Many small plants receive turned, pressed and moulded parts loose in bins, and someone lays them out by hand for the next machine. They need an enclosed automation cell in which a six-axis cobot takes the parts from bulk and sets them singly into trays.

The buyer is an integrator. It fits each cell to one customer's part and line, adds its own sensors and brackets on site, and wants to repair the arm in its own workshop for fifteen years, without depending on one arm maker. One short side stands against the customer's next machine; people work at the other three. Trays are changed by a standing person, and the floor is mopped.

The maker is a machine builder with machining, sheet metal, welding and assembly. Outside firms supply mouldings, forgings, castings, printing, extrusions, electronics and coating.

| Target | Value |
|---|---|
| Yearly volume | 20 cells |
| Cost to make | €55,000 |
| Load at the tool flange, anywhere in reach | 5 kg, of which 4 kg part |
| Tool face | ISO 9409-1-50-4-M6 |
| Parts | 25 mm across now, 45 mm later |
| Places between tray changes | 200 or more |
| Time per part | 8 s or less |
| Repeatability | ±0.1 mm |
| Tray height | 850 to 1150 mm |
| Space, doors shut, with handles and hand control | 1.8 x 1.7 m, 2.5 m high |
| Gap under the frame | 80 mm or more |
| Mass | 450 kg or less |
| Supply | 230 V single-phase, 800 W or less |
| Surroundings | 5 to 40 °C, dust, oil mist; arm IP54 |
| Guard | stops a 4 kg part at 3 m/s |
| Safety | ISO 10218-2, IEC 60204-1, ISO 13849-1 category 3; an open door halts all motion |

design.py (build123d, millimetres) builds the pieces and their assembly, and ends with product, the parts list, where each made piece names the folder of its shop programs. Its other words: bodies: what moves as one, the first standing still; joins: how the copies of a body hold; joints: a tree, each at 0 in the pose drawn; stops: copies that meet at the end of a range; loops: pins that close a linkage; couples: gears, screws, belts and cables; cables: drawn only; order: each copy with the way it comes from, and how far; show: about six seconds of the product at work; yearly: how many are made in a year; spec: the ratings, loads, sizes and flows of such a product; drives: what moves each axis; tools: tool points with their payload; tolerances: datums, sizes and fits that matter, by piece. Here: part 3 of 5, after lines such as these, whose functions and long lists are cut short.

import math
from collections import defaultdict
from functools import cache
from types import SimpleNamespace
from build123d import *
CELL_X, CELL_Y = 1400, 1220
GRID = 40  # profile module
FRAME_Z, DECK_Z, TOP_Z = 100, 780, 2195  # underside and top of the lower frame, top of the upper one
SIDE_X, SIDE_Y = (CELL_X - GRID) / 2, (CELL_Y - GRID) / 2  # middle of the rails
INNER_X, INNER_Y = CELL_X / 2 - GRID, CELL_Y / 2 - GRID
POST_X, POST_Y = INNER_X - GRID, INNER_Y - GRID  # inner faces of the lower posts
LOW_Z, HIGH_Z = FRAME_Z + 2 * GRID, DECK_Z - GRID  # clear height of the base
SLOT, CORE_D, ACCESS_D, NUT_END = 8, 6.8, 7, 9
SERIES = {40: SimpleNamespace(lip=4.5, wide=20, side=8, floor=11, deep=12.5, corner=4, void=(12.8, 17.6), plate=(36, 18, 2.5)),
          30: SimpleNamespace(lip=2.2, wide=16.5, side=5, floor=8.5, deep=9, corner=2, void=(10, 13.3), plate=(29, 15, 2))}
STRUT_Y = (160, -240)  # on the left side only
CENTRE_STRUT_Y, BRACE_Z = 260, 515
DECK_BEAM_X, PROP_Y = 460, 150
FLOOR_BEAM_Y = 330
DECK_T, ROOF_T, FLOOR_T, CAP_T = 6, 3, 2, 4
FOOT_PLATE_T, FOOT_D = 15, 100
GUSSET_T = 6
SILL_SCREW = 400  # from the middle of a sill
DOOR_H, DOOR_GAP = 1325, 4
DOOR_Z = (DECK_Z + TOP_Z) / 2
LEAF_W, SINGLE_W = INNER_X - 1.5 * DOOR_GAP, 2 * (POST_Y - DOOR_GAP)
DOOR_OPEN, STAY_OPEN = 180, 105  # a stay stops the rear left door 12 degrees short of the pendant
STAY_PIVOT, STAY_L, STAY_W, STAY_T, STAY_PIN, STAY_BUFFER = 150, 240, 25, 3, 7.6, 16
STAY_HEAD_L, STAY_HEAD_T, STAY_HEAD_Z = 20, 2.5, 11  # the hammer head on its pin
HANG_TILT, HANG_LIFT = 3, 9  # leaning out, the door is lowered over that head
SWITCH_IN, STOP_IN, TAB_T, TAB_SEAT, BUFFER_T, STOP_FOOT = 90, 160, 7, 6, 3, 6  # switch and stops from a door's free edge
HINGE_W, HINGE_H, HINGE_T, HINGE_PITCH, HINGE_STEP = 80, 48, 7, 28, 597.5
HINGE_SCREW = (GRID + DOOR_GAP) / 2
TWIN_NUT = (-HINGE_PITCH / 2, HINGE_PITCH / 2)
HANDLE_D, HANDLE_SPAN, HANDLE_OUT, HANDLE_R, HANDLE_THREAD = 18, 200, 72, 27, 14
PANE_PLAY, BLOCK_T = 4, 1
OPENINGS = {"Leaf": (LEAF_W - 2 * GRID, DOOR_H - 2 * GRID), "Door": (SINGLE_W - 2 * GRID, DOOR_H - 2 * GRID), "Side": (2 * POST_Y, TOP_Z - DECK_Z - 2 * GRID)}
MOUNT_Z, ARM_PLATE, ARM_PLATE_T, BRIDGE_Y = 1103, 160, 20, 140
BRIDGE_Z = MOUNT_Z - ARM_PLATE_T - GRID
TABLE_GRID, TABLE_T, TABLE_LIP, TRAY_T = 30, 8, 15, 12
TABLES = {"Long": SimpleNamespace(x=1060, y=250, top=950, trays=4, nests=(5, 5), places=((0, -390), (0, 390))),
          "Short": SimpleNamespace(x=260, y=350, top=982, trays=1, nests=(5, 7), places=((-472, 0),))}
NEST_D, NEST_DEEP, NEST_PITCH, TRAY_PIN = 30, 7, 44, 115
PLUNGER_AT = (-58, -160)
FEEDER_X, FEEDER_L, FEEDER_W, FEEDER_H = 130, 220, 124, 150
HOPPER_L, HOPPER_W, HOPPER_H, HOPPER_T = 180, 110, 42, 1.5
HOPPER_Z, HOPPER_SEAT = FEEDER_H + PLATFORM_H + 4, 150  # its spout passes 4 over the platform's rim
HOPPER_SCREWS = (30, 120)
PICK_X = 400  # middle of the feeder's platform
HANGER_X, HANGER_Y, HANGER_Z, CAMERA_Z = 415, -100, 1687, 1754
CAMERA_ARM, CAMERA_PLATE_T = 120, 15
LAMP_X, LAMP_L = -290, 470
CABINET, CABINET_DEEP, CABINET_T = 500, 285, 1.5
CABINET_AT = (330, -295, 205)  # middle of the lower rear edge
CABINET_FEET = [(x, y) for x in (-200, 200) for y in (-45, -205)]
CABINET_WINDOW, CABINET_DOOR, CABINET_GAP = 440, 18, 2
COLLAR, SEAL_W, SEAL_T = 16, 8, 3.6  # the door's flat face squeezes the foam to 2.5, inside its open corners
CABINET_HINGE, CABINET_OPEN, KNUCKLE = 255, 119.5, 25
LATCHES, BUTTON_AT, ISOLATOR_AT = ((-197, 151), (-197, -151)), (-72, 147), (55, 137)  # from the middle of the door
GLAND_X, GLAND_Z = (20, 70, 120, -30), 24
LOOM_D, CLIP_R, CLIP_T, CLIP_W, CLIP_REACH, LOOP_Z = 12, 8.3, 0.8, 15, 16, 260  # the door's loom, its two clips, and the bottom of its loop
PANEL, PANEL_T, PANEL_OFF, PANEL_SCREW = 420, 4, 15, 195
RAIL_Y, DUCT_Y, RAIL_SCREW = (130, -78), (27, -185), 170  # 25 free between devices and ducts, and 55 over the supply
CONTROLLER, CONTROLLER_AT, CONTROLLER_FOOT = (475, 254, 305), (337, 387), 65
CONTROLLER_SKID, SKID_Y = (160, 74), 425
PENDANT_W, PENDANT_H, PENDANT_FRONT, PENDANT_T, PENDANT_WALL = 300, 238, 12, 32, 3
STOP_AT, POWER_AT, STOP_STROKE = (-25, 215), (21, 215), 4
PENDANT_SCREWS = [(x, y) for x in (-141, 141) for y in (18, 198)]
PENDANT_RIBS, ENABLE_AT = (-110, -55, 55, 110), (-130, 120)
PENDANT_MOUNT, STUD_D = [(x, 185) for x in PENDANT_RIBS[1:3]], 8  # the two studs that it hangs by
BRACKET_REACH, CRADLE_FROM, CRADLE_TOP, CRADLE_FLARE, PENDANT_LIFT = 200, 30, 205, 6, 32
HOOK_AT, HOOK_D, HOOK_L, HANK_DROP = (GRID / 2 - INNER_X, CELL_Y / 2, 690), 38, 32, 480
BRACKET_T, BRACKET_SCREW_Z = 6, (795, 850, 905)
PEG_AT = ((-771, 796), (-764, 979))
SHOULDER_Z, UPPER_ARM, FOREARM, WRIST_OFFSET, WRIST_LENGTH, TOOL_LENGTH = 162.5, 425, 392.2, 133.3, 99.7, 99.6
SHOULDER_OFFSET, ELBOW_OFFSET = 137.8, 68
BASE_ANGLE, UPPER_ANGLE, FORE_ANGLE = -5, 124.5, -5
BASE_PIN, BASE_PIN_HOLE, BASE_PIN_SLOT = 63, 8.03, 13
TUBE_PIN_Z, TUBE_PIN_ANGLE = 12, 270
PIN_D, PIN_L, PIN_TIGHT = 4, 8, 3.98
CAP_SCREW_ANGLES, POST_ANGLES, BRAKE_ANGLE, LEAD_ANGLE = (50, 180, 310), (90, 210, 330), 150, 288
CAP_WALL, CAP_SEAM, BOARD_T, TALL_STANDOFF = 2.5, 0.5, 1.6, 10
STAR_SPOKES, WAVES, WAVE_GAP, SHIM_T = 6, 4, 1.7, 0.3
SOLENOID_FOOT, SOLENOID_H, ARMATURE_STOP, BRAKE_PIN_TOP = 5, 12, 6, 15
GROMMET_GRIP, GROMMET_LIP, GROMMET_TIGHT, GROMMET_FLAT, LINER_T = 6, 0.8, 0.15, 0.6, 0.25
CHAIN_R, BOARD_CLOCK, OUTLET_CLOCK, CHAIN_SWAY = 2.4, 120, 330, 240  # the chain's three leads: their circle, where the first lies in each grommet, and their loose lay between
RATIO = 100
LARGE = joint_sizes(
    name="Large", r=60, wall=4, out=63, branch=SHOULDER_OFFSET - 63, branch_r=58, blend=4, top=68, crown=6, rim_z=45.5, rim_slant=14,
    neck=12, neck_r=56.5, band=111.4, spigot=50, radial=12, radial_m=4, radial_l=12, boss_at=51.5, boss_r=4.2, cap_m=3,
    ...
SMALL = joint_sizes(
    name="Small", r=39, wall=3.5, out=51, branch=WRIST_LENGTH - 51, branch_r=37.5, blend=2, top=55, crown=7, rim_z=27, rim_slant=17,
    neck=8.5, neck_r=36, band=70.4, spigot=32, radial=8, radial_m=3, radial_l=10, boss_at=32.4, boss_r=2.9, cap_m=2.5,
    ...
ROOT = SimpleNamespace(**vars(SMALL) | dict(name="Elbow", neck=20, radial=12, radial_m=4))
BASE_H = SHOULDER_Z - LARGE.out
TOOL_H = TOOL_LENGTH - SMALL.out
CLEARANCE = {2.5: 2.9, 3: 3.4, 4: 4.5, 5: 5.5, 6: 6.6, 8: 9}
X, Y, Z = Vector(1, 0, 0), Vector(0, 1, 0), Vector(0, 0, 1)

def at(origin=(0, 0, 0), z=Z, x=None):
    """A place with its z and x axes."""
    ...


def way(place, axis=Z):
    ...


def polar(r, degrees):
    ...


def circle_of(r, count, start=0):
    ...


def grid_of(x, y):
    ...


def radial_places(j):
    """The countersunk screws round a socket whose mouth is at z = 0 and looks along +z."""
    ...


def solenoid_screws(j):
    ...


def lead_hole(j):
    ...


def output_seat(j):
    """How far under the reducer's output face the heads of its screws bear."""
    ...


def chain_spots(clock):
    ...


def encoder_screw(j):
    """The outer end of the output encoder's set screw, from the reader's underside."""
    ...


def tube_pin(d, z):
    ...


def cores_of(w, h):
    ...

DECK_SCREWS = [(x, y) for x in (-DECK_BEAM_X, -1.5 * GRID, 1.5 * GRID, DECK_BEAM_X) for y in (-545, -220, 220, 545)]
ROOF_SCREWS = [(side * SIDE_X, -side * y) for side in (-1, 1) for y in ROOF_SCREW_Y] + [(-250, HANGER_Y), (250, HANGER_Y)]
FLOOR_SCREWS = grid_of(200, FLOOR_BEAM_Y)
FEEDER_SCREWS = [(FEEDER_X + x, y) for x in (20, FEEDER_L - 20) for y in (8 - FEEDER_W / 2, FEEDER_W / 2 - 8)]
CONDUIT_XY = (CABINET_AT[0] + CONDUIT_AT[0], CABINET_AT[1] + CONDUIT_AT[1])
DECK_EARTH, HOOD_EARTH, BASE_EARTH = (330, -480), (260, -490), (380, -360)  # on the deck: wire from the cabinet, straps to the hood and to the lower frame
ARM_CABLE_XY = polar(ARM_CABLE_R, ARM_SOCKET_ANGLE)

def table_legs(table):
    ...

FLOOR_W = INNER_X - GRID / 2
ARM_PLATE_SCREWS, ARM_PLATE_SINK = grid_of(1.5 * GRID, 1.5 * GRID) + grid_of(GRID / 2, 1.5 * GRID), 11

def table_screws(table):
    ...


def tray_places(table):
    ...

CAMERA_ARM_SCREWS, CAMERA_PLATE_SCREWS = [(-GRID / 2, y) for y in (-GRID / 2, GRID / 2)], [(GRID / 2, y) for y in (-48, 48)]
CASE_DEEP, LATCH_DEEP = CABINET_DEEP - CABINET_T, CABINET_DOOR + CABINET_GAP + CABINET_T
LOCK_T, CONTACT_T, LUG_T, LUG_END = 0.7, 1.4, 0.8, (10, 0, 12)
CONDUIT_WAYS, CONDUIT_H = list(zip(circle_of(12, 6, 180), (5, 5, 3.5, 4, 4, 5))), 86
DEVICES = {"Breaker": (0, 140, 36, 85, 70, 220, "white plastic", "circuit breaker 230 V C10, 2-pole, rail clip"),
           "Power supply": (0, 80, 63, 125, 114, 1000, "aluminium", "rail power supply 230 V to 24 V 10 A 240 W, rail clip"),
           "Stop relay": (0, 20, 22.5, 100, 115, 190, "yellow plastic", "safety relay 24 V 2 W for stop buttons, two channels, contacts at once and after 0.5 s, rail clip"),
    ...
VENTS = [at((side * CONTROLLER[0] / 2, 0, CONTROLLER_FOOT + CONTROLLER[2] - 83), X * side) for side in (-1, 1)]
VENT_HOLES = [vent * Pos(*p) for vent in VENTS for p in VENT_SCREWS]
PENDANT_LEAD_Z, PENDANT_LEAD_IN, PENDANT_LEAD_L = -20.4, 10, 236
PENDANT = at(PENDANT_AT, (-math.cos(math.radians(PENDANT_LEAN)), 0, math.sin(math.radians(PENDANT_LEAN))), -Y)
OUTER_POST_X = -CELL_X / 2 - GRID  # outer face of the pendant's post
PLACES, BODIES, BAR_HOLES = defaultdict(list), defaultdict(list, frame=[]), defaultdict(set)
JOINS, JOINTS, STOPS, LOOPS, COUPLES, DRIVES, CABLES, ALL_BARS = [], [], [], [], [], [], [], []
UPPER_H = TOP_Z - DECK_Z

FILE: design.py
BARS = {"Lower post": (80, 80, DECK_Z - FRAME_Z), "Long bottom rail": (80, 40, 2 * POST_X), "Short bottom rail": (80, 40, 2 * POST_Y),
        "Long deck rail": (40, 40, 2 * POST_X), "Short deck rail": (40, 40, 2 * POST_Y), "Strut": (40, 40, HIGH_Z - LOW_Z),
        "Keel beam": (80, 40, 2 * INNER_Y), "Centre strut": (80, 40, HIGH_Z - LOW_Z), "Brace": (80, 40, 2 * (CENTRE_STRUT_Y - GRID)),
        "Centre beam": (160, 40, 2 * INNER_Y), "Deck beam": (40, 40, 2 * INNER_Y), "Bearer": (40, 40, FLOOR_W),
        "Strut bearer": (40, 40, FLOOR_W), "Controller bearer": (40, 40, FLOOR_W),
        "Pedestal leg": (160, 40, BRIDGE_Z - DECK_Z), "Pedestal top": (160, 40, 2 * BRIDGE_Y),
        "Upper post": (80, 40, UPPER_H), "Corner post": (80, 40, UPPER_H - GRID), "Pendant post": (80, 40, UPPER_H - GRID),
        "Long sill": (40, 40, 2 * INNER_X), "Short sill": (40, 40, 2 * POST_Y), "Long top rail": (40, 40, 2 * INNER_X),
        "Right top rail": (40, 40, 2 * POST_Y), "Left top rail": (40, 40, 2 * POST_Y + GRID), "Roof beam": (40, 40, 2 * INNER_X),
        "Hanger": (80, 40, TOP_Z - GRID - HANGER_Z), "Camera arm": (80, 40, CAMERA_ARM),
        "Hinge stile": (40, 40, DOOR_H), "Handle stile": (40, 40, DOOR_H), "Leaf rail": (40, 40, LEAF_W - 2 * GRID), "Door rail": (40, 40, SINGLE_W - 2 * GRID)}
for size, spec in TABLES.items():
    BARS |= {f"{size} table leg": (30, 30, spec.top - DECK_Z - DECK_T), f"{size} table rail": (30, 30, spec.x - 2 * TABLE_GRID), f"{size} table tie": (30, 30, spec.y - 2 * TABLE_GRID)}


def copy_of(piece, place, body):
    PLACES[piece].append(place)
    BODIES[body].append(f"{piece}-{len(PLACES[piece])}")
    return BODIES[body][-1]


def plain(vector):
    return tuple(round(v, 4) + 0.0 for v in vector)


class Stage:
    """What is built aside as one group."""

    def __init__(self, name, body="frame"):
        self.name, self.body, self.steps = name, body, []

    def fit(self, what, source=Z, travel=60, **how):
        self.steps.append((what, how or {"from": plain(source), "travel": travel}))

    def put(self, piece, place, source=None, travel=60, body=None, **how):
        self.fit([name := copy_of(piece, place, body or self.body)], source or way(place), travel, **how)
        return name

    def unit(self, parts, place, source=None, travel=60):
        self.fit(names := [copy_of(piece, place, body or self.body) for piece, body in parts.items()], source or way(place), travel)
        return names

    def screws(self, head, m, length, places, body=None, spare=2, aside=None):
        """Each comes along its axis, from so far over its hole, and before that from the side, if it sits in a closed room."""
        sets = defaultdict(list)
        for place in places:
            sets[plain(way(place))].append(copy_of(f"{head} screw M{m}x{length}", place, body or self.body))
        for source, names in sets.items():
            lift = Vector(source) * (length + spare)
            self.fit(names, source, length + spare, **({"path": [lift, lift + aside]} if aside else {}))

    def trail(self, stage):
        """The groups and the numbers of their steps that lead down to that stage."""
        for k, (what, _) in enumerate(self.steps):
            rest = what.trail(stage) if isinstance(what, Stage) else []
            if what is stage or rest:
                return [(self, k), *rest]
        return []

    def order(self, groups):
        steps = []
        for what, how in self.steps:
            if isinstance(what, Stage):
                inner = what.order(groups)
                if len(inner) > 1:
                    groups.append({"group": what.name, "steps": inner})
                what = [f"@{what.name}"] if len(inner) > 1 else inner[0]["put"]
            steps.append({"put": what, **(how if steps else {})})
        return steps


class Bar(Stage):
    """A profile with its slot nuts, and with a fastener plate and a button screw in each core of the ends that butt on another profile."""

    def __init__(self, kind, start, along, across, butts=(0, 1), body="frame"):
        super().__init__(kind, body)
        self.kind, self.place, self.nuts = kind, at(start, along, across), []
        w, h, self.length = BARS[kind]
        self.grid = min(h, GRID)
        self.series = SERIES[self.grid]
        self.copy = self.put(kind, self.place)
        self.name = self.copy.lower().replace("-", " ")
        self.box = [sorted(pair) for pair in zip((self.place * Pos(-w / 2, -h / 2, 0)).position, (self.place * Pos(w / 2, h / 2, self.length)).position)]
        ALL_BARS.append(self)
        self.butts = [core for end in butts for core in self.tapped(end)]

    def hole(self, place, d, deep, tap=False):
        """A hole from that place against its z."""
        local = self.place.inverse() * place
        BAR_HOLES[self.kind].add((plain(local.position), plain(-way(local)), d, deep, tap))

    def tapped(self, end, deep=20):
        mouths = [self.place * at((*p, end * self.length), Z if end else -Z) for p in cores_of(*BARS[self.kind][:2])]
        for mouth in mouths:
            self.hole(mouth, 8, deep, True)
        return mouths

    def nut(self, piece, face):
        if not self.nuts:
            self.fit(self.nuts, way(self.place), self.length + 30)
        self.nuts.append(copy_of(piece, at(face.position, way(face), way(self.place)) * Pos(0, 0, -self.series.lip), self.body))


def bar_under(face):
    point = tuple(face.position - way(face))
    return next(bar for bar in ALL_BARS if all(low < v < high for v, (low, high) in zip(point, bar.box)))


def hammer_nut(stage, face):
    """Goes in through the slot and is turned across it, where a nut can't be slid in beforehand."""
    stage.put("Hammer nut M6", at(face.position, way(face), way(bar_under(face).place)) * Pos(0, 0, -SERIES[GRID].lip),
              turn={"at": face.position, "axis": way(face), "angle": 90}, path=[way(face) * 20])


def slot_screws(stage, head, m, length, clamped, faces, **how):
    """Screws through a piece that is so thick, into nuts under these places on the profiles."""
    for face in faces:
        bar = bar_under(face)
        bar.nut(f"Slot nut M{m}" if bar.series is SERIES[GRID] else f"Low slot nut M{m}", face)
    stage.screws(head, m, length, [face * Pos(0, 0, clamped) for face in faces], **how)


def through_screws(stage, faces, into_profile=True, **how):
    """Screws right through a profile, with their heads on the floor of its slot"""
    deep = SERIES[GRID].deep
    for face in faces:
        bar_under(face).hole(face, 11, 6)
        bar_under(face).hole(face * Pos(0, 0, -deep), CLEARANCE[6], GRID - 2 * deep)
        if into_profile:
            far = face * Pos(0, 0, -GRID)
            bar_under(far).nut("Slot nut M6", far)
            bar_under(far).hole(far * Pos(0, 0, -deep), ACCESS_D, GRID - 2 * deep)
    stage.screws("Cap", 6, 40, [face * Pos(0, 0, -deep) for face in faces], spare=deep + 2, **how)


def lay_butt_joints(cell):
    """Plate and screw at each butting core, and a hole for the key through the profile that holds them.
    A plate's tabs shut its bar's slots, so it goes on just before the two bars meet."""
    for bar in ALL_BARS:
        for seat in (core * Pos(0, 0, bar.series.lip) for core in bar.butts):
            host, out, fastener = bar_under(seat), way(seat), Stage("fastener", bar.body)
            fastener.put(f"Fastener plate {bar.grid}", at(seat.position, out, way(host.place)), travel=20)
            fastener.screws("Button", 8, 20, [seat * Pos(0, 0, bar.series.plate[2])])
            (stage, own), (_, other) = next(pair for pair in zip(cell.trail(bar), cell.trail(host)) if pair[0] != pair[1])
            if own < other:
                stage.steps[other:other] = fastener.steps
            else:
                stage.steps[own][0].steps += fastener.steps
            far = max(Vector(corner).dot(out) for corner in zip(*host.box)) - seat.position.dot(out) - host.series.deep
            host.hole(seat * Pos(0, 0, far), ACCESS_D, round(far + host.series.lip - host.series.deep, 2))


def gusset(stage, corner, first, second):
    place, out = at(corner, first, second), (first + second).normalized()
    faces = [place * Pos(GRID / 2, 0, 0), place * at((0, 0, GRID / 2), X)]
    for face in faces:
        hammer_nut(stage, face)
    angle = stage.put("Gusset", place, out, 30)
    stage.screws("Button", 6, 16, [face * Pos(0, 0, GUSSET_T) for face in faces])
    JOINS.append([stage.put("Gusset cap", place, out, 20), angle, "clamp"])  # it clips on; its barbs are left off


def lay_left_side():
    side = Stage("left side of the base")
    side.fit(Bar("Short bottom rail", (-SIDE_X, -POST_Y, FRAME_Z + GRID), Y, Z))
    for y in STRUT_Y:
        side.fit(Bar("Strut", (-SIDE_X, y, LOW_Z), Z, X), Y * math.copysign(1, y), POST_Y)
    side.fit(Bar("Short deck rail", (-SIDE_X, -POST_Y, DECK_Z - GRID / 2), Y, Z), Y, 2 * POST_Y)
    for y in STRUT_Y:
        out = Y * math.copysign(1, y)
        for z, up in ((LOW_Z, Z), (HIGH_Z, -Z)):
            gusset(side, Vector(-SIDE_X, y, z) + out * (GRID / 2), up, out)
    return side


def lay_base(cell):
    cell.fit(Bar("Keel beam", (0, -INNER_Y, FRAME_Z + GRID), Y, Z))
    trestle = Stage("trestle")
    struts = [Bar("Centre strut", (0, side * CENTRE_STRUT_Y, LOW_Z), Z, Y * side, (0,)) for side in (-1, 1)]
    trestle.fit(Bar("Brace", (0, GRID - CENTRE_STRUT_Y, BRACE_Z), Y, Z))
    for strut in struts:
        trestle.fit(strut, Z, 420)
    cell.fit(trestle, Y, 900)
    cell.fit(beam := Bar("Centre beam", (0, -INNER_Y, DECK_Z - GRID / 2), Y, X))
    mouths = [mouth for strut in struts for mouth in strut.tapped(1)]
    for mouth in mouths:
        beam.hole(mouth * Pos(0, 0, GRID), 14, 4)
        beam.hole(mouth * Pos(0, 0, 2.8), CLEARANCE[8], 2.8)
    cell.screws("Cap", 8, 20, [mouth * Pos(0, 0, 2.8) for mouth in mouths])
    lay_pedestal(cell)
    bearers = [("Strut bearer", PROP_Y), *(("Controller bearer", SKID_Y + side * CONTROLLER_SKID[1]) for side in (-1, 1)), *(("Bearer", CABINET_AT[1] + y) for _, y in CABINET_FEET[:2])]
    for kind, y in bearers:
        cell.fit(Bar(kind, (GRID / 2, y, LOW_Z - GRID / 2), X, Z), Y * math.copysign(1, y), INNER_Y + GRID - abs(y))
    for side in (-1, 1):
        cell.fit(Bar("Bearer", (-GRID / 2, side * FLOOR_BEAM_Y, FRAME_Z + GRID / 2), -X, Z), Y * side, 300)
    floor = Pos(-(INNER_X + GRID / 2) / 2, 0, FRAME_Z + GRID)
    cell.put("Floor sheet", floor, path=[[0, 0, 10], [-INNER_X, 0, 10]])
    slot_screws(cell, "Button", 6, 12, FLOOR_T, [floor * Pos(*p) for p in FLOOR_SCREWS])
    cell.fit(Bar("Strut", (DECK_BEAM_X, PROP_Y, LOW_Z), Z, X), X, 250)
    cell.fit(Bar("Deck beam", (DECK_BEAM_X, -INNER_Y, DECK_Z - GRID / 2), Y, Z), Y, 800)
    gusset(cell, Vector(DECK_BEAM_X + GRID / 2, PROP_Y, LOW_Z), Z, X)
    earth_profile(cell, BEAM_EARTH)
    for side in (-1, 1):
        cell.fit(Bar("Long bottom rail", (side * POST_X, side * SIDE_Y, FRAME_Z + GRID), X * -side, Z), -X, 700)
        cell.fit(Bar("Long deck rail", (side * POST_X, side * SIDE_Y, DECK_Z - GRID / 2), X * -side, Z), X, 750)
    cell.fit(Bar("Deck beam", (-DECK_BEAM_X, -INNER_Y, DECK_Z - GRID / 2), Y, Z), -X, 220)
    cell.fit(lay_left_side(), Y, 2 * INNER_Y)
    for kind, z in (("Short bottom rail", FRAME_Z + GRID), ("Short deck rail", DECK_Z - GRID / 2)):
        cell.fit(Bar(kind, (SIDE_X, POST_Y, z), -Y, Z), Y, 2 * INNER_Y)
    for x, y in grid_of(INNER_X, INNER_Y):
        cell.fit(post := Bar("Lower post", (x, y, FRAME_Z), Z, X * math.copysign(1, x) if x * y > 0 else Y * math.copysign(1, y), ()), Z, 700)
        cell.put("Foot plate", at((x, y, FRAME_Z), -Z))
        cell.screws("Sunk", 8, 25, [mouth * Pos(0, 0, FOOT_PLATE_T) for mouth in post.tapped(0, 15)])
        cell.unit({"Foot stem": None, "Foot pad": None}, Pos(x, y), -Z)


def lay_controller(cell):
    box, place, skids = Stage("controller"), Pos(*CONTROLLER_AT, LOW_Z), Pos(CONTROLLER_AT[0], SKID_Y, LOW_Z)
    box.unit({"Controller": None}, place).extend(copy_of("Controller skid", skids * Pos(side * CONTROLLER_SKID[0], 0), box.body) for side in (-1, 1))
    for vent in VENTS:
        box.put("Controller vent", place * vent)
    box.screws("Sunk", 4, 12, [place * hole * Pos(0, 0, 8) for hole in VENT_HOLES])
    cell.fit(box, path=[[0, 0, 10], [0, 400, 10]])
    through_screws(cell, [skids * at((*p, -GRID), -Z) for p in grid_of(*CONTROLLER_SKID)], False)


CASE = Pos(CABINET_AT) * at((0, 0, CABINET / 2), -Y, X)
CASE_DOOR = CASE * Pos(0, 0, CABINET_DEEP + CABINET_GAP + CABINET_DOOR)
CASE_PANEL = CASE * Pos(0, 0, CABINET_T + PANEL_OFF + PANEL_T)
CASE_EARTH, DOOR_EARTH = Pos(CABINET_AT) * Pos(-120, -240, CABINET_T), CASE_DOOR * at((150, 180, -CABINET_T), -Z)
CASE_CLIP, DOOR_CLIP = CASE * at((CABINET / 2 - CABINET_T, -95, 240), -X, -Z), CASE_DOOR * at((170, 60, -CABINET_T), -Z)


def earth_screw(stage, face, length, aside=None):
    """Lock washer, lug, and a screw that holds nothing else."""
    how = {"path": [way(face) * 40, way(face) * 40 + aside]} if aside else {}
    stage.put("Toothed lock washer", face, **how)
    stage.put("Earth lug", face * Pos(0, 0, LOCK_T), **how)
    stage.screws("Button", 6, length, [face * Pos(0, 0, LOCK_T + LUG_T)], spare=30, aside=aside)


def clip_loom(stage, face, aside=None):
    how = {"path": [way(face) * 40, way(face) * 40 + aside]} if aside else {}
    stage.fit([copy_of(piece, face, stage.body) for piece in ("Loom clip", "Loom clip lining")], way(face), **how)
    stage.screws("Button", 6, 12, [face * Pos(0, 0, 2 * CLIP_T)], spare=30, aside=aside)


SILL_EARTH = at((HOOD_EARTH[0], -INNER_Y, DECK_Z + GRID / 2), Y, X)
BEAM_EARTH = at((DECK_BEAM_X - GRID / 2, BASE_EARTH[1], DECK_Z - GRID / 2), -X, -Z)


def earth_profile(stage, face):
    """The teeth of the contact washer cut through the anodising on both sides of the slot."""
    stage.put("Contact washer", face)
    stage.put("Earth lug", face * Pos(0, 0, CONTACT_T))
    slot_screws(stage, "Button", 6, 12, CONTACT_T + LUG_T, [face])

def lay_cabinet(cell):
    case, door, panel = Stage("cabinet"), Stage("cabinet door leaf", "cabinet door"), Stage("mounting panel")
    shell = case.put("Cabinet shell", CASE)
    ends = [case.put("Cabinet bottom", Pos(CABINET_AT), -Z), case.put("Cabinet top", Pos(CABINET_AT) * Pos(0, 0, CABINET - CABINET_T))]
    front = case.put("Cabinet front", CASE * Pos(0, 0, CASE_DEEP))
    pins = [Pos(CABINET_AT) * Pos(CABINET_HINGE, -CABINET_DEEP - CABINET_GAP, z) for z in (80, CABINET - 80)]
    welded = [case.put("Weld bush", CASE * Pos(*p, CABINET_T)) for p in grid_of(PANEL_SCREW, PANEL_SCREW)] + [case.put("Cabinet hinge knuckle", pin, X) for pin in pins]
    JOINS.append([case.put("Weld bush", CASE_EARTH, path=[[0, 0, 40], [0, -100, 40]]), ends[0], "weld"])
    JOINS.append([case.put("Weld bush", CASE_CLIP, path=[[-40, 0, 0], [-40, -100, 0]]), shell, "weld"])
    earth_screw(case, CASE_EARTH * Pos(0, 0, PANEL_OFF), 12, Y * -100)
    JOINS.extend([[piece, shell, "weld"] for piece in (*ends, front, *welded)] + [[end, front, "weld"] for end in ends])  # TIG seams; the bushes are stud-welded
    collar = [case.put("Cabinet collar", CASE * Rot(0, 0, 90 * k) * Pos(0, (CABINET_WINDOW + COLLAR) / 2, CABINET_DEEP + COLLAR / 2)) for k in range(4)]
    seal = case.put("Cabinet seal", CASE * Pos(0, 0, CABINET_DEEP + COLLAR))
    JOINS.extend(join for k, tube in enumerate(collar) for join in ([tube, front, "weld"], [tube, collar[k - 1], "weld"], [seal, tube, "glue"]))
    panel.put("Mounting panel", CASE_PANEL * Pos(0, 0, -PANEL_T))
    for piece, rows, t in (("Wiring duct", DUCT_Y, 1.5), ("Mounting rail", RAIL_Y, 1)):
        rails = [panel.put(piece, CASE_PANEL * Pos(0, y)) for y in rows]
        panel.screws("Button", 4, 6, [CASE_PANEL * Pos(side * RAIL_SCREW, y, t) for side in (-1, 1) for y in rows])
    for device, (row, x, *_) in DEVICES.items():
        JOINS.append([panel.put(device, CASE_PANEL * Pos(x, RAIL_Y[row]), -X, x + 290), rails[row], "clamp"])
    for x, entry in zip(GLAND_X, ("Mains inlet", *["Cable gland"] * 3)):
        case.put(entry, CASE * at((x, GLAND_Z - CABINET / 2, 0), -Z))
        case.put("Panel nut M20", CASE * Pos(x, GLAND_Z - CABINET / 2, CABINET_T), path=[[0, -20, 0], [0, -20, 40], [0, -320, 40]])
    case.fit(panel, -Y, 300)
    case.screws("Button", 6, 12, [CASE_PANEL * Pos(*p) for p in grid_of(PANEL_SCREW, PANEL_SCREW)])
    clip_loom(case, CASE_CLIP * Pos(0, 0, PANEL_OFF), Y * -120)
    leaf = door.put("Cabinet door", CASE_DOOR * Rot(180, 0, 0))
    JOINS.extend([piece, leaf, "weld"] for piece in (*(door.put("Cabinet hinge eye", pin, X) for pin in pins), door.put("Weld bush", DOOR_EARTH), door.put("Weld bush", DOOR_CLIP)))
    earth_screw(door, DOOR_EARTH * Pos(0, 0, PANEL_OFF), 12)
    clip_loom(door, DOOR_CLIP * Pos(0, 0, PANEL_OFF))
    behind = lambda p: CASE_DOOR * at((*p, -CABINET_T), -Z)
    for k, p in enumerate(LATCHES, 1):
        pair = door.unit({"Latch body": None, "Latch insert": f"latch {k}"}, CASE_DOOR * Pos(*p))
        door.put("Panel nut M22", behind(p))
        door.put("Latch tongue", CASE_DOOR * Pos(*p), Y, body=f"latch {k}")
        JOINTS.append({"name": f"latch {k}", "type": "hinge", "on": "cabinet door", "moves": f"latch {k}", "at": (CASE_DOOR * Pos(*p)).position, "axis": -Y, "range": [0, 90], "holds_by": pair})
    door.put("Isolator knob", CASE_DOOR * Pos(*ISOLATOR_AT))
    door.put("Isolator block", behind(ISOLATOR_AT))
    door.unit({"Twin button": None, "Start key": None}, CASE_DOOR * Pos(*BUTTON_AT)).append(copy_of("Halt key", CASE_DOOR * Pos(*BUTTON_AT) * Rot(0, 0, 180), door.body))
    door.put("Button block", behind(BUTTON_AT))
    feet = [Pos(CABINET_AT[0] + x, CABINET_AT[1] + y, LOW_Z) for x, y in CABINET_FEET]
    for foot in feet:
        cell.put("Cabinet spacer", foot)
    cell.fit(case, -Y, 400)
    floor = CABINET_AT[2] - LOW_Z + CABINET_T
    cell.fit([copy_of("Washer M8", foot * Pos(0, 0, floor), cell.body) for foot in feet], path=[[0, 0, 35], [0, -400, 35]])
    slot_screws(cell, "Cap", 8, 40, floor + 1.6, feet, spare=33, aside=Y * -400)
    roof = Pos(*CONDUIT_XY, CABINET_AT[2] + CABINET)
    JOINS.append([cell.put("Conduit", roof, travel=120), cell.put("Conduit grommet", roof * Pos(0, 0, CONDUIT_H)), "press"])
    cell.put("Panel nut M50", roof * at((0, 0, -CABINET_T), -Z), path=[[0, 0, -40], [0, -250, -40]])
    cell.fit(door, turn={"at": (CASE * Pos(-CABINET_WINDOW / 2, 0, CASE_DEEP)).position, "axis": Z, "angle": -1}, path=[[10, 0, 0], [10, -120, 0]])
    JOINS.extend([cell.put("Cabinet hinge pin", pin, path=[[0, 0, 55], [0, -80, 55]]), knuckle, "press"] for pin, knuckle in zip(pins, welded[-2:]))
    JOINTS.append({"name": "cabinet door", "type": "hinge", "on": "frame", "moves": "cabinet door", "at": pins[0].position, "axis": Z, "range": [0, CABINET_OPEN],
                   "after": {"latch 1": 90, "latch 2": 90}})
    STOPS.append({"joint": "cabinet door", "at": 0, "between": [leaf, seal]})


def lay_pedestal(cell):
    bridge = Stage("pedestal")
    bridge.fit(top := Bar("Pedestal top", (0, -BRIDGE_Y, BRIDGE_Z + GRID / 2), Y, X, ()))
    for side in (-1, 1):
        bridge.fit(Bar("Pedestal leg", (0, side * (BRIDGE_Y - GRID / 2), DECK_Z), Z, X), Y * side)
        JOINS.append([bridge.put("Pedestal cap", at((0, side * BRIDGE_Y, BRIDGE_Z + GRID / 2), Y * side)), top.copy, "press"])
    bridge.put("Arm plate", Pos(0, 0, MOUNT_Z))
    slot_screws(bridge, "Cap", 8, 20, ARM_PLATE_T - ARM_PLATE_SINK, [Pos(*p, MOUNT_Z - ARM_PLATE_T) for p in ARM_PLATE_SCREWS])
    JOINS.extend([bridge.put("Dowel 8x16", Pos(*p, MOUNT_Z - 9)), "Arm plate-1", "press"] for p in circle_of(BASE_PIN, 2, 30))
    cell.fit(bridge, Y, 750)


def lay_table(kind, x, y):
    table, spot = TABLES[kind], Pos(x, y, TABLES[kind].top)
    stage, z, u, v = Stage(f"table {len(PLACES['Long table plate']) + 1}"), table.top - TABLE_GRID / 2, (table.x - TABLE_GRID) / 2, (table.y - TABLE_GRID) / 2
    legs = [Bar(f"{kind} table leg", (x + a, y + b, DECK_Z + DECK_T), Z, X * math.copysign(1, a) if a * b > 0 else Y * math.copysign(1, b), ()) for a, b in table_legs(table)]
    for leg in legs:
        stage.fit(leg)
    for side in (-1, 1):
        stage.fit(Bar(f"{kind} table rail", (x - u + TABLE_GRID / 2, y + side * v, z), X, Z))
        stage.fit(Bar(f"{kind} table tie", (x + side * u, y - v + TABLE_GRID / 2, z), Y, Z))
    plate = stage.put(f"{kind} table plate", spot)
    slot_screws(stage, "Sunk", 6, 16, TABLE_T, [spot * Pos(*p) for p in table_screws(table)])
    for middle in tray_places(table):
        JOINS.extend([stage.put("Dowel 8x12", spot * Pos(middle + side * TRAY_PIN, 0)), plate, "press"] for side in (-1, 1))
        JOINS.append([stage.put(f"{kind} table tray", spot * Pos(middle, 0, TABLE_T + TRAY_T)), plate, "rests"])
    if kind == "Short":
        under = spot * at((*PLUNGER_AT, -TABLE_GRID), -Z)
        bar_under(under).nut("Low slot nut M6", under)
        stage.put("Table knob", under)
    return stage, [mouth * Pos(0, 0, DECK_T) for leg in legs for mouth in leg.tapped(0)]


def lay_deck(cell):
    deck, top = Stage("deck with tables"), DECK_Z + DECK_T
    JOINS.append([deck.put("Deck", Pos(0, 0, DECK_Z)), deck.put("Arm cable sleeve", Pos(*ARM_CABLE_XY, top)), "press"])
    deck.unit({"Feeder": None}, Pos(FEEDER_X, 0, top)).append(copy_of("Feeder platform", Pos(PICK_X, 0, top + FEEDER_H), "frame"))
    deck.screws("Cap", 6, 16, [Pos(*p, top + 10) for p in FEEDER_SCREWS])
    deck.put("Hopper", Pos(FEEDER_X, 0, top + HOPPER_Z))
    deck.screws("Button", 4, 6, [Pos(FEEDER_X + x, 0, top + HOPPER_Z + HOPPER_T) for x in HOPPER_SCREWS])
    for face in (Pos(*DECK_EARTH, top), Pos(*HOOD_EARTH, top), at((*BASE_EARTH, DECK_Z), -Z)):
        earth_screw(deck, face, 8)
    for kind, table in TABLES.items():
        for x, y in table.places:
            stage, screws = lay_table(kind, x, y)
            deck.fit(stage)
            deck.screws("Button", 8, 20, screws)
    for p in DECK_SCREWS:
        hammer_nut(cell, Pos(*p, DECK_Z))
    cell.fit(deck, Z, 400)
    cell.screws("Sunk", 6, 16, [Pos(*p, top) for p in DECK_SCREWS])


# The doors: name, kind, hinge line on the outer face, way to the free edge, way out
DOORS = [("left door", "Door", (-CELL_X / 2, DOOR_GAP / 2 - POST_Y), Y, -X)] + [
    (f"{face} {hand} door", "Leaf", (i * (INNER_X - DOOR_GAP / 2), k * CELL_Y / 2), X * -i, Y * k) for face, k in (("front", -1), ("rear", 1)) for hand, i in (("left", -1), ("right", 1))]
CAMERA = at((HANGER_X, 0, CAMERA_Z), X, Y)


def lay_hood(cell):
    hood, roof, rail_z = Stage("hood"), Stage("roof frame"), TOP_Z - GRID / 2
    hood.fit(Bar("Upper post", (SIDE_X, -INNER_Y, DECK_Z), Z, Y, ()))
    hood.fit(Bar("Upper post", (SIDE_X, INNER_Y, TOP_Z), -Z, -Y, ()))
    hood.fit(Bar("Upper post", (-SIDE_X, -INNER_Y, TOP_Z), -Z, Y, ()))
    roof.fit(Bar("Roof beam", (-INNER_X, HANGER_Y, rail_z), X, Z))
    roof.fit(hanger := Bar("Hanger", (HANGER_X, HANGER_Y, HANGER_Z), Z, X, (1,)), X, 320)
    JOINS.append([roof.put("Hanger cap", at((HANGER_X, HANGER_Y, HANGER_Z), -Z)), hanger.copy, "press"])
    roof.fit(Bar("Right top rail", (SIDE_X, -POST_Y, rail_z), Y, Z), Y, 500)
    roof.fit(Bar("Left top rail", (-SIDE_X, -POST_Y, rail_z), Y, Z, (0,)), Y, 500)
    head, plate = Stage("camera head"), at((HANGER_X, HANGER_Y + GRID / 2 + CAMERA_PLATE_T, CAMERA_Z), -Y)
    head.put("Camera plate", plate)
    head.fit(arm := Bar("Camera arm", plate.position - X * (GRID / 2), Y, Z, ()), Y)
    head.screws("Sunk", 8, 30, [mouth * Pos(0, 0, CAMERA_PLATE_T) for mouth in arm.tapped(0)])
    roof.fit(head, Y)
    slot_screws(roof, "Cap", 6, 25, CAMERA_PLATE_T, [plate * at((*p, CAMERA_PLATE_T), -Z) for p in CAMERA_PLATE_SCREWS])
    roof.put("Camera", CAMERA)
    slot_screws(roof, "Button", 6, 16, 6, [CAMERA * Pos(23, side * GRID / 2) for side in (-1, 1)])
    roof.put("Light bar", lamp := at((LAMP_X, HANGER_Y, TOP_Z - GRID), -Z))
    slot_screws(roof, "Button", 6, 12, 2, [lamp * Pos(side * (LAMP_L / 2 + 11), 0) for side in (-1, 1)])
    hood.fit(roof, Z, 550)
    blocks = lay_pane(hood, "Side", window := at((SIDE_X, 0, DOOR_Z), X))
    hood.fit(Bar("Corner post", (-SIDE_X, INNER_Y, DECK_Z), Z, Y, ()), Y, 80)
    corner = ALL_BARS[-1]
    corner.hole(mouth := Pos(-SIDE_X, INNER_Y - GRID / 2, TOP_Z - GRID), 8, 20, True)
    corner.butts.append(mouth)
    for side in (-1, 1):
        hood.fit(Bar("Long top rail", (-INNER_X, side * SIDE_Y, rail_z), X, Z, (1,) if side > 0 else (0, 1)))
        hood.fit(Bar("Long sill", (-INNER_X, side * SIDE_Y, DECK_Z + GRID / 2), X, Z), -Z)
        hood.fit(Bar("Short sill", (side * SIDE_X, -POST_Y, DECK_Z + GRID / 2), Y, Z), -Z)
    JOINS.extend([block, bar_under(Pos(SIDE_X, 0, DECK_Z + GRID)).copy, "rests"] for block in blocks)
    lay_gaskets(hood, "Side", window)
    gusset(hood, Vector(-INNER_X, INNER_Y, rail_z), X, -Y)
    earth_profile(hood, SILL_EARTH)
    hood.fit(Bar("Pendant post", (OUTER_POST_X + GRID / 2, INNER_Y, DECK_Z), Z, Y, ()), -X)
    through_screws(hood, [at((-INNER_X, INNER_Y - GRID / 2, DOOR_Z + k * 500), X) for k in (-1, 0, 1)], aside=Y * 120)
    hood.put("Guard marker", spot := at((-CELL_X / 2, POST_Y + 18, rail_z), -X))
    slot_screws(hood, "Button", 6, 16, TAB_SEAT, [spot])
    for _, kind, (x, y), along, out in DOORS:
        spot = at(Vector(x, y, rail_z) + along * (OPENINGS[kind][0] + 2 * GRID - SWITCH_IN) - out * GRID, -out, out.cross(Z))
        hood.put("Door switch", spot)
        slot_screws(hood, "Cap", 6, 30, 20, [spot])
        for side in (-1, 1):
            spot = at(Vector(x, y, DOOR_Z + side * (UPPER_H - GRID) / 2) + along * (OPENINGS[kind][0] + 2 * GRID - STOP_IN) - out * GRID, -out, out.cross(Z) * side)
            hood.unit({"Door stop": None, "Door buffer": None}, spot)
            bar_under(spot).nut("Twin slot nut M6", spot)
            hood.screws("Button", 6, 16, [spot * Pos(u, 0, STOP_FOOT) for u in TWIN_NUT])
    cell.fit(hood, Z, 1000)
    for side in (-1, 1):
        through_screws(cell, [Pos(k * SILL_SCREW, side * SIDE_Y, DECK_Z + GRID) for k in (-1, 1)], aside=Y * (side * 80))
        through_screws(cell, [at((side * SIDE_X, k * SILL_SCREW, HIGH_Z), -Z) for k in (-1, 1)], aside=X * (side * 80))
    cell.put("Roof", Pos(0, 0, TOP_Z))
    slot_screws(cell, "Button", 6, 12, ROOF_T, [Pos(*p, TOP_Z) for p in ROOF_SCREWS])


def lay_pane(stage, kind, place):
    """It slides in the bare slots and stands on two rubber blocks; its other three edges are free to grow between the gaskets."""
    glazing, (w, h), along = Stage(f"{stage.name} pane", stage.body), OPENINGS[kind], way(place, X)
    pane = glazing.put(f"{kind} pane", Pos(0, 0, (BLOCK_T - PANE_PLAY) / 2) * place)
    floor = place.position - Z * (h / 2 + SERIES[GRID].deep)
    blocks = [glazing.put("Setting block", at(floor + along * (side * w / 4), Z, along), -Z) for side in (-1, 1)]
    JOINS.extend([block, pane, "glue"] for block in blocks)
    stage.fit(glazing, -Z, UPPER_H)
    return blocks


def lay_gaskets(stage, kind, place):
    for turn in (0, 180):
        stage.put(f"{kind} gasket band", place * Rot(0, turn, 0), in_place="wound")


def lay_stay(cell, name, hinge):
    """At the end of the door's swing the head of the stay's pin meets a rubber block in the slot, backed by a locked slot nut."""
    pivot, swung = Pos(hinge.X + STAY_PIVOT, SIDE_Y, DECK_Z + GRID), Rot(0, 0, -STAY_OPEN) * Pos(STAY_PIVOT, SIDE_Y - hinge.Y)
    slant = math.asin((swung.position.Y + hinge.Y - SIDE_Y) / STAY_L)
    end = hinge.X + swung.position.X + (STAY_L - (STAY_HEAD_L - STAY_PIN) / 2) * math.cos(slant) - STAY_PIN / 2
    block, nut = (at((end - back, SIDE_Y, DOOR_Z - DOOR_H / 2), -Z) for back in (STAY_BUFFER / 2, STAY_BUFFER + NUT_END))
    rail = bar_under(nut)
    rail.nut("Slot nut M6", nut)
    rail.screws("Set", 6, 10, [nut * Pos(0, 0, 10 - rail.series.deep)])
    JOINS.append([buffer := rail.put("Stay buffer", block, X, rail.length), rail.copy, "press"])
    bar_under(pivot).nut("Slot nut M6", pivot)
    _, arm = cell.unit({"Stay pivot": None, "Stay arm": "stay"}, pivot, travel=20)
    JOINTS.append({"name": "stay", "type": "hinge", "on": "frame", "moves": "stay", "at": pivot.position, "axis": Z})
    LOOPS.append({"between": [name, "stay"], "type": "slot", "at": (pivot * Pos(STAY_L, 0, 7)).position, "axis": Z, "along": X})
    STOPS.append({"joint": name, "at": STAY_OPEN, "between": [buffer, arm]})


def lay_door(cell, number, name, kind, line, along, out):
    door, place, clear = Stage(f"{name} leaf", name), at((*line, DOOR_Z), out, along), OPENINGS[kind][0]
    up, first, last = way(place, Y), HINGE_SCREW, HINGE_SCREW + clear + GRID
    spot = lambda x, y: (place * Pos(x, y, -GRID / 2)).position
    lay_pane(door, kind, window := place * Pos((first + last) / 2, 0, -GRID / 2))
    for side in (-1, 1):
        door.fit(Bar(f"{kind} rail", spot(first + GRID / 2, side * (DOOR_H - GRID) / 2), along, out, body=name), up * side)
    for stile, x in (("Hinge stile", first), ("Handle stile", last)):
        door.fit(Bar(stile, spot(x, -DOOR_H / 2), up, along, (), name), Z, DOOR_H + 20)
    lay_gaskets(door, kind, window)
    door.put("Cranked handle" if kind == "Leaf" else "Straight handle", place * Pos(last, 0))
    through_screws(door, [place * at((last, side * HANDLE_SPAN / 2, -GRID), -Z) for side in (-1, 1)], False)
    for piece, inset, side in (("Door target", SWITCH_IN, 1), ("Door strike", STOP_IN, -1), ("Door strike", STOP_IN, 1)):
        tab = at(place.position + along * (clear + 2 * GRID - inset) - out * GRID + Z * (side * (DOOR_H - GRID) / 2), -out, along)
        door.put(piece, tab)
        slot_screws(door, "Sunk", 6, 16, TAB_T, [tab])
    hinges = [place * Pos(0, k * HINGE_STEP) for k in (-1, 0, 1)]
    for hinge in hinges:
        door.unit({"Hinge post leaf": "frame", "Hinge door leaf": name}, hinge)
    pin, stayed = (place * Pos(0, 0, HINGE_T)).position, name == "rear left door"
    if stayed:
        lay_stay(cell, name, pin)
        lips = spot(0, 0) - Z * (DOOR_H - SERIES[GRID].lip) / 2
        cell.fit(door, turn={"at": lips, "axis": Z.cross(out), "angle": HANG_TILT}, path=[Z * HANG_LIFT, out * 100])
    else:
        cell.fit(door, out, 100)
    for stage, x in ((door, first), (cell, -first)):
        for hinge in hinges:
            bar_under(hinge * Pos(x, 0)).nut("Twin slot nut M6", hinge * Pos(x, 0))
        stage.screws("Sunk", 6, 16, [hinge * Pos(x, side * HINGE_PITCH / 2, HINGE_T) for hinge in hinges for side in (-1, 1)])
    JOINTS.append({"name": name, "type": "hinge", "on": "frame", "moves": name, "at": pin, "axis": -up, "range": [0, STAY_OPEN if stayed else DOOR_OPEN]})
    STOPS.append({"joint": name, "at": 0, "between": [f"Door strike-{2 * number}", f"Door buffer-{2 * number}"]})


KEY_BOX = at((-CELL_X / 2, 36 - POST_Y, DECK_Z - GRID / 2 - 23), -X, -Y)


def lay_controls(cell):
    pendant, back = Stage("teach pendant", "pendant"), Stage("pendant back shell", "pendant")
    front = pendant.put("Pendant front", PENDANT)
    tape = pendant.put("Screen tape", PENDANT, -way(PENDANT))
    JOINS.extend([[tape, front, "glue"], [pendant.put("Pendant screen", PENDANT, -way(PENDANT)), tape, "glue"]])
    inside = lambda p: PENDANT * at((*p, -PENDANT_WALL), -Z)
    JOINTS.append({"name": "pendant", "type": "slide", "on": "frame", "moves": "pendant", "at": (PENDANT * Pos(*PENDANT_MOUNT[0], -PENDANT_T)).position, "axis": way(PENDANT, Y),
                   "range": [0, CRADLE_TOP - CRADLE_FLARE - PENDANT_MOUNT[0][1]], "lifts_off": True})
    stop = pendant.unit({"Stop collar": None, "Stop button": "stop button"}, PENDANT * Pos(*STOP_AT))
    JOINTS.append({"name": "emergency stop", "type": "slide", "on": "pendant", "moves": "stop button", "at": (PENDANT * Pos(*STOP_AT)).position, "axis": -way(PENDANT), "range": [0, STOP_STROKE], "holds_by": stop})
    pendant.put("Stop block", inside(STOP_AT))
    pendant.put("Power button", PENDANT * Pos(*POWER_AT))
    pendant.put("Panel nut M12", inside(POWER_AT))
    JOINS.extend([pendant.put("Insert M3", PENDANT * at((*p, -PENDANT_FRONT), -Z)), front, "press"] for p in PENDANT_SCREWS)  # knurled inserts, here and in the back shell, go in hot
    shell = back.put("Pendant back", PENDANT)
    JOINS.extend([back.put("Insert M4", PENDANT * at((*p, -PENDANT_T), -Z)), shell, "press"] for p in PENDANT_MOUNT)
    back.put("Pendant lead", PENDANT * at((0, 0, PENDANT_LEAD_Z), -Y))
    back.put("Panel nut M12", PENDANT * at((0, PENDANT_WALL, PENDANT_LEAD_Z), Y), travel=15)
    back.put("Enabling switch", PENDANT * at((*ENABLE_AT, -PENDANT_T), -Z))
    back.put("Panel nut M12", PENDANT * Pos(*ENABLE_AT, PENDANT_WALL - PENDANT_T))
    for p in PENDANT_MOUNT:
        back.put("Pendant stud", PENDANT * at((*p, -PENDANT_T), -Z))
    pendant.fit(back, -way(PENDANT))
    pendant.screws("Cap", 3, 12, [PENDANT * at((*p, -PENDANT_FRONT - 6), -Z) for p in PENDANT_SCREWS], spare=20)
    cell.put("Pendant bracket", Location(), -X)
    slot_screws(cell, "Button", 8, 16, BRACKET_T, [at((OUTER_POST_X, SIDE_Y, z), -X) for z in BRACKET_SCREW_Z])
    for x, z in PEG_AT:
        cell.put("Cable peg", at((x, INNER_Y, z), -Y), travel=20)
    for piece, face in (("Cable peg", at((OUTER_POST_X, INNER_Y - GRID / 2, 1072), -X)), ("Cable hook", at(HOOK_AT, Y))):
        cell.put(piece, face, travel=20)
        bar_under(face).nut("Slot nut M6", face)
    cell.fit(pendant, path=[way(PENDANT, Y) * PENDANT_LIFT, way(PENDANT) * 60])
    cell.put("Key box", KEY_BOX)
    slot_screws(cell, "Button", 6, 16, 6, [KEY_BOX * Pos(side * 26, 23) for side in (-1, 1)])


# ---- The arm's six joints, each with z toward its cap and x along its side branch
ARM = Pos(0, 0, MOUNT_Z) * Rot(0, 0, BASE_ANGLE)
UPPER, FORE = (Vector(math.cos(math.radians(a)), 0, math.sin(math.radians(a))) for a in (UPPER_ANGLE, FORE_ANGLE))
SHOULDER_AT = Vector(0, -SHOULDER_OFFSET, SHOULDER_Z)
ELBOW_AT = SHOULDER_AT + UPPER * UPPER_ARM
WRIST_AT = ELBOW_AT + Y * (LARGE.out + ELBOW_OFFSET) + FORE * FOREARM
J1, J2, J3 = ARM * at((0, 0, SHOULDER_Z), Z, -Y), ARM * at(SHOULDER_AT, -Y, UPPER), ARM * at(ELBOW_AT, -Y, -UPPER)
J4, J5 = ARM * at(WRIST_AT, Y, -FORE), ARM * at((WRIST_AT.X, -WRIST_OFFSET, WRIST_AT.Z), -X, Y)
J6 = ARM * at((WRIST_AT.X + WRIST_LENGTH, -WRIST_OFFSET, WRIST_AT.Z), Z, -X)
BASE, ELBOW, TOOL = Pos(0, 0, MOUNT_Z + BASE_H), ARM * at(ELBOW_AT + Y * LARGE.out, -Y, FORE), J6 * Pos(0, 0, -SMALL.out)
HAND = TOOL * at((0, 0, -TOOL_H), -Z, X)


def cable(d, *ways, finish="black rubber"):
    CABLES.append({"d": d, "finish": finish, "through": [point for part in ways for point in part]})


def run(body, place, bend, *corners):
    """A cable's way along straight lines, with bends of that radius."""
    spots = [(place * Pos(*p)).position for p in corners]
    heads = [(b - a).normalized() for a, b in zip(spots, spots[1:])]
    points = [(spots[0], heads[0])]
    for spot, before, after in zip(spots[1:], heads, heads[1:]):
        leg = bend * math.tan(math.radians(before.get_angle(after)) / 2)
        points += [(spot - before * leg, before), (spot + after * leg, after)]
    points.append((spots[-1], heads[-1]))
    return [[body, plain(p), plain(d)] for k, (p, d) in enumerate(points) if not k or (p - points[k - 1][0]).length > 0.5]


def backward(points):
    return [[body, p, plain(-Vector(d))] for body, p, d in points[::-1]]


def loose_lay(body, place, j, top, bottom, twist):
    """A lead's way between the grommets of a cable tube: two thirds of a turn round and back, which is the slack that the joint's whole turn either way takes up."""
    def spot(t):
        swell = math.sin(math.pi * t) ** 2
        return (place * Pos(*polar(CHAIN_R + swell * j.tube[1] / 8, twist * t * t * (3 - 2 * t) + CHAIN_SWAY * swell), top + (bottom - top) * t)).position

    return [[body, plain(spot(k / 8)), plain((spot(k / 8 + 0.01) - spot(k / 8 - 0.01)).normalized())] for k in range(1, 8)]


def lay_joint(name, j, place, socket, housing, case, output, parent, drawn):
    """One joint module."""
    size, rotor, pin, up = j.name, f"{name} rotor", f"{name} brake pin", way(place)
    level = lambda z: place * Pos(0, 0, z)
    joint, drive, can, spindle, flange = Stage(f"{name} joint", case), Stage(f"{name} drive", case), Stage(f"{name} can", case), Stage(f"{name} spindle", rotor), Stage(f"{name} flange", output)
    shaft = spindle.put(f"{size} rotor shaft", place)
    magnets = spindle.put(f"{size} rotor", level(j.stack_z))
    cup = can.put(f"{size} motor can", place)
    cord = can.put(f"{size} bearing O-ring", level(j.groove_z))
    stator = can.put(f"{size} stator", level(j.stack_z), -up, 80)
    JOINS.append([can.put(f"{size} lead sleeve", place * lead_hole(j)), cup, "press"])
    drive.fit(gear := [copy_of(f"{size} {part}", face * at((0, 0, j.gear_out), -Z), body)
                       for part, face, body in (("reducer body", level(-j.out), case), ("reducer output", socket, output), ("wave generator", level(-j.out), rotor))])
    drive.fit(spindle, up)
    drive.fit(can, up, 80)
    outer, inner = drive.unit({f"{size} bearing outer ring": case, f"{size} bearing inner ring": rotor}, level(j.bearing_z))  # pressed on with the wave generator's far end on the anvil
    drive.put(f"{size} brake disc", level(j.disc_z), body=rotor)
    star = drive.put(f"{size} brake star", level(j.star_z), body=f"{name} star")
    spring = drive.put(f"{size} wave washer", level(j.star_z + j.star_t), body=rotor)
    drive.put(f"{size} brake shim", level(j.star_z + j.star_t + WAVE_GAP), body=rotor)
    drive.put(f"{size} motor encoder", place, body=rotor)
    drive.screws("Cap", 3, j.rotor_screw, [place * Pos(*p, j.star_z + j.star_t) for p in circle_of(j.in_pcd / 2, 6)], rotor)
    brake = drive.unit({f"{size} brake solenoid": case, f"{size} brake pin": pin}, level(j.can_top) * Rot(0, 0, BRAKE_ANGLE))
    drive.screws("Cap", 2.5, 8, [place * Pos(*p, j.can_top + SOLENOID_FOOT) for p in solenoid_screws(j)])
    posts = lambda z: [level(z) * Rot(0, 0, a) * Pos(j.post_at, 0) for a in POST_ANGLES]
    drive.fit([copy_of("Large standoff" if j is LARGE else "Standoff", post, case) for post in posts(j.can_top)], up, 20)
    JOINS.append([drive.put("Dowel 4x8", socket * Pos(*polar(j.out_pcd / 2, j.dowel_angle), -PIN_L / 2), -up, body=output), gear[1], "press"])
    shell = joint.put(housing, place)
    joint.fit(drive, -up, 120)
    joint.screws("Cap", j.gear_m, j.gear_screw, [place * at((*p, j.seat - j.gear_t), -Z) for p in circle_of(j.gear_pcd / 2, j.gear_n)])
    seal = joint.put(f"{size} joint seal", level(-j.out), -up, 20)
    disc = flange.put(f"{size} output flange", socket)
    tube = flange.put(f"{size} cable tube", level(-j.out - j.neck))
    liner = flange.put(f"{size} tube liner", level(-j.out - j.neck), -up, 130)
    joint.fit(flange, -up, 120)
    joint.screws("Cap", j.gear_m, j.out_screw, [socket * at((*p, -output_seat(j)), -Z) for p in circle_of(j.out_pcd / 2, j.gear_n)], output)
    head = Stage(f"{name} read head", case)
    reader = head.put(f"{size} encoder reader", level(j.reader_z))
    race, _ = head.unit({f"{size} tube bearing outer ring": case, f"{size} tube bearing inner ring": output}, level(j.reader_z), -up, 20)
    joint.fit(head, up)
    joint.fit([copy_of("Tall standoff", post, case) for post in posts(j.reader_z + BOARD_T)], up, 20)
    joint.put(f"{size} output encoder", level(j.reader_z), body=output)
    joint.screws("Set", 2.5, 4, [level(j.reader_z) * encoder_screw(j)], output)
    board = joint.put(f"{size} drive board", level(j.board_z))
    joint.screws("Cap", 2.5, 5, posts(j.board_z + BOARD_T))
    # The chain's leads are threaded through, laid into both grommets with 5 of slack, and pushed home with them
    JOINS.extend([[liner, tube, "press"], [joint.put(f"{size} board grommet", level(j.board_z + BOARD_T)), board, "press"],
                  [joint.put(f"{size} tube grommet", socket * Pos(0, 0, -j.neck - LINER_T), -up, 20, output), liner, "press"]])
    gasket = joint.put(f"{size} cap gasket", place * j.rim.location, up)
    JOINS.extend([[magnets, shaft, "glue"], [stator, cup, "glue"], [outer, cord, "press"], [inner, shaft, "press"], [gasket, shell, "glue"], [seal, shell, "press"], [tube, disc, "glue"], [race, reader, "glue"]])
    axis = {"at": place.position, "axis": up}
    JOINTS.extend([{"name": name, "type": "hinge", "on": parent, "moves": output if parent == case else case, **axis, "range": [-360 - drawn, 360 - drawn]},
                   {"name": rotor, "type": "hinge", "on": case, "moves": rotor, **axis},
                   {"name": f"{name} clutch", "type": "hinge", "on": rotor, "moves": f"{name} star", **axis, "holds_by": [spring, star]},
                   {"name": f"{name} brake", "type": "slide", "on": case, "moves": pin, "at": (place * Pos(*polar(j.pin_at, BRAKE_ANGLE), j.can_top + 7)).position, "axis": -up, "range": [0, j.stroke]}])
    STOPS.extend({"joint": f"{name} brake", "at": end, "between": brake} for end in (0, j.stroke))
    COUPLES.append({"follows": rotor, "drive": name, "ratio": -RATIO if parent == case else RATIO, "between": [gear[2], gear[1]], "unit": True})
    DRIVES.extend([{"joint": name, "by": [stator, magnets], "rated": j.rated, "peak": j.peak, "speed": 180, "brake": True}, {"joint": f"{name} brake", "by": brake, "rated": 1, "peak": 3, "speed": 100}])
    # Leads of motor, brake and encoders go round the board's edge to their plugs
    def plug(kind, lane):
        x, y, facing, (reach, pitch, high) = j.plugs[kind]
        return (Pos(x, y, j.board_z + BOARD_T) * Rot(0, 0, facing) * Pos(reach, lane * pitch, high)).position

    leads = (("motor", LEAD_ANGLE, j.lead, ("red", "white", "black"), j.motor_d / 2 - j.motor_rim - 1, j.bearing_z - 2.6),
             ("brake", BRAKE_ANGLE, 1, ("red", "blue"), j.pin_at + j.solenoid_d / 2, j.can_top + 9),
             ("encoder", 270, 1, ("grey",) * 3, j.ring[1] + 5.5, j.reader_z + 3))
    for kind, angle, d, colours, r, z in leads:
        for k, colour in enumerate(colours):
            end = plug(kind, lane := k - (len(colours) - 1) / 2)
            rise = [Vector(u, 1.05 * d * lane, v).rotate(Axis.Z, angle) for u, v in ((r, z), (j.can + 3.5, z), (j.can + 3.5, end.Z))]
            cable(d, run(case, place, 3.1 * d, *rise, end), finish=f"{colour} plastic")
    # The ways of 48 V, return and bus pair from their plugs: down the cable tube, and beside the can into the branch
    joint.tube, joint.branch, down = [], [], j.can + 1.6
    nose, foot, heading = j.board_z + BOARD_T - j.funnel - GROMMET_GRIP, GROMMET_GRIP - j.neck - LINER_T, way(place.inverse() * socket, X)
    twist = math.remainder(math.degrees(math.atan2(heading.Y, heading.X)) + OUTLET_CLOCK - BOARD_CLOCK, 360)
    for k, (kind, lane) in enumerate((("", 0.5), ("", -0.5), (" bus", 0))):
        start, spot, outlet = plug("tube" + kind, lane), chain_spots(BOARD_CLOCK)[k], chain_spots(OUTLET_CLOCK)[k]
        joint.tube.append(run(case, place, 3.1 * j.strand, start, (*spot, start.Z), (*spot, nose))
                          + loose_lay(case, place * Rot(0, 0, BOARD_CLOCK + 120 * k), j, nose, foot - j.out, twist)
                          + run(output, socket, 0, (*outlet, foot), (*outlet, foot - GROMMET_GRIP - GROMMET_LIP)))
        start = plug("branch" + kind, lane)
        joint.branch.append(run(case, place, 3.1 * LARGE.strand, start, (down, start.Y, start.Z), (down, *outlet), (down + 7, *outlet)))
    return joint


def close_joint(cell, j, place, body):
    """The cap goes on once the leads are plugged in."""
    cell.put(f"{j.name} cap", place, body=body)
    cell.screws("Cap", j.cap_m, 12, [place * Pos(x, y, z + 7) for x, y, z in j.bosses], body, 35)


def close_socket(stage, j, socket, body):
    stage.screws("Sunk", j.radial_m, j.radial_l, [socket * place for place in radial_places(j)], body, 45 if j is ROOT else 14)
    stage.put(f"{j.name} cover band", socket, body=body, in_place="opened")  # a closed ring that is stretched over the link and rolled into place


def lay_tube(link, body, d, collar, *ends):
    stage = Stage(f"{body} tube", body)
    tube = stage.put(f"{link} tube", ends[0][1] * Pos(0, 0, collar))
    for piece, socket in ends:
        end = stage.put(piece, socket, -way(socket))
        JOINS.extend([[end, tube, "glue"], [stage.put("Dowel 4x8", socket * tube_pin(d, collar + TUBE_PIN_Z) * Pos(0, 0, -PIN_L)), end, "press"]])
    return stage
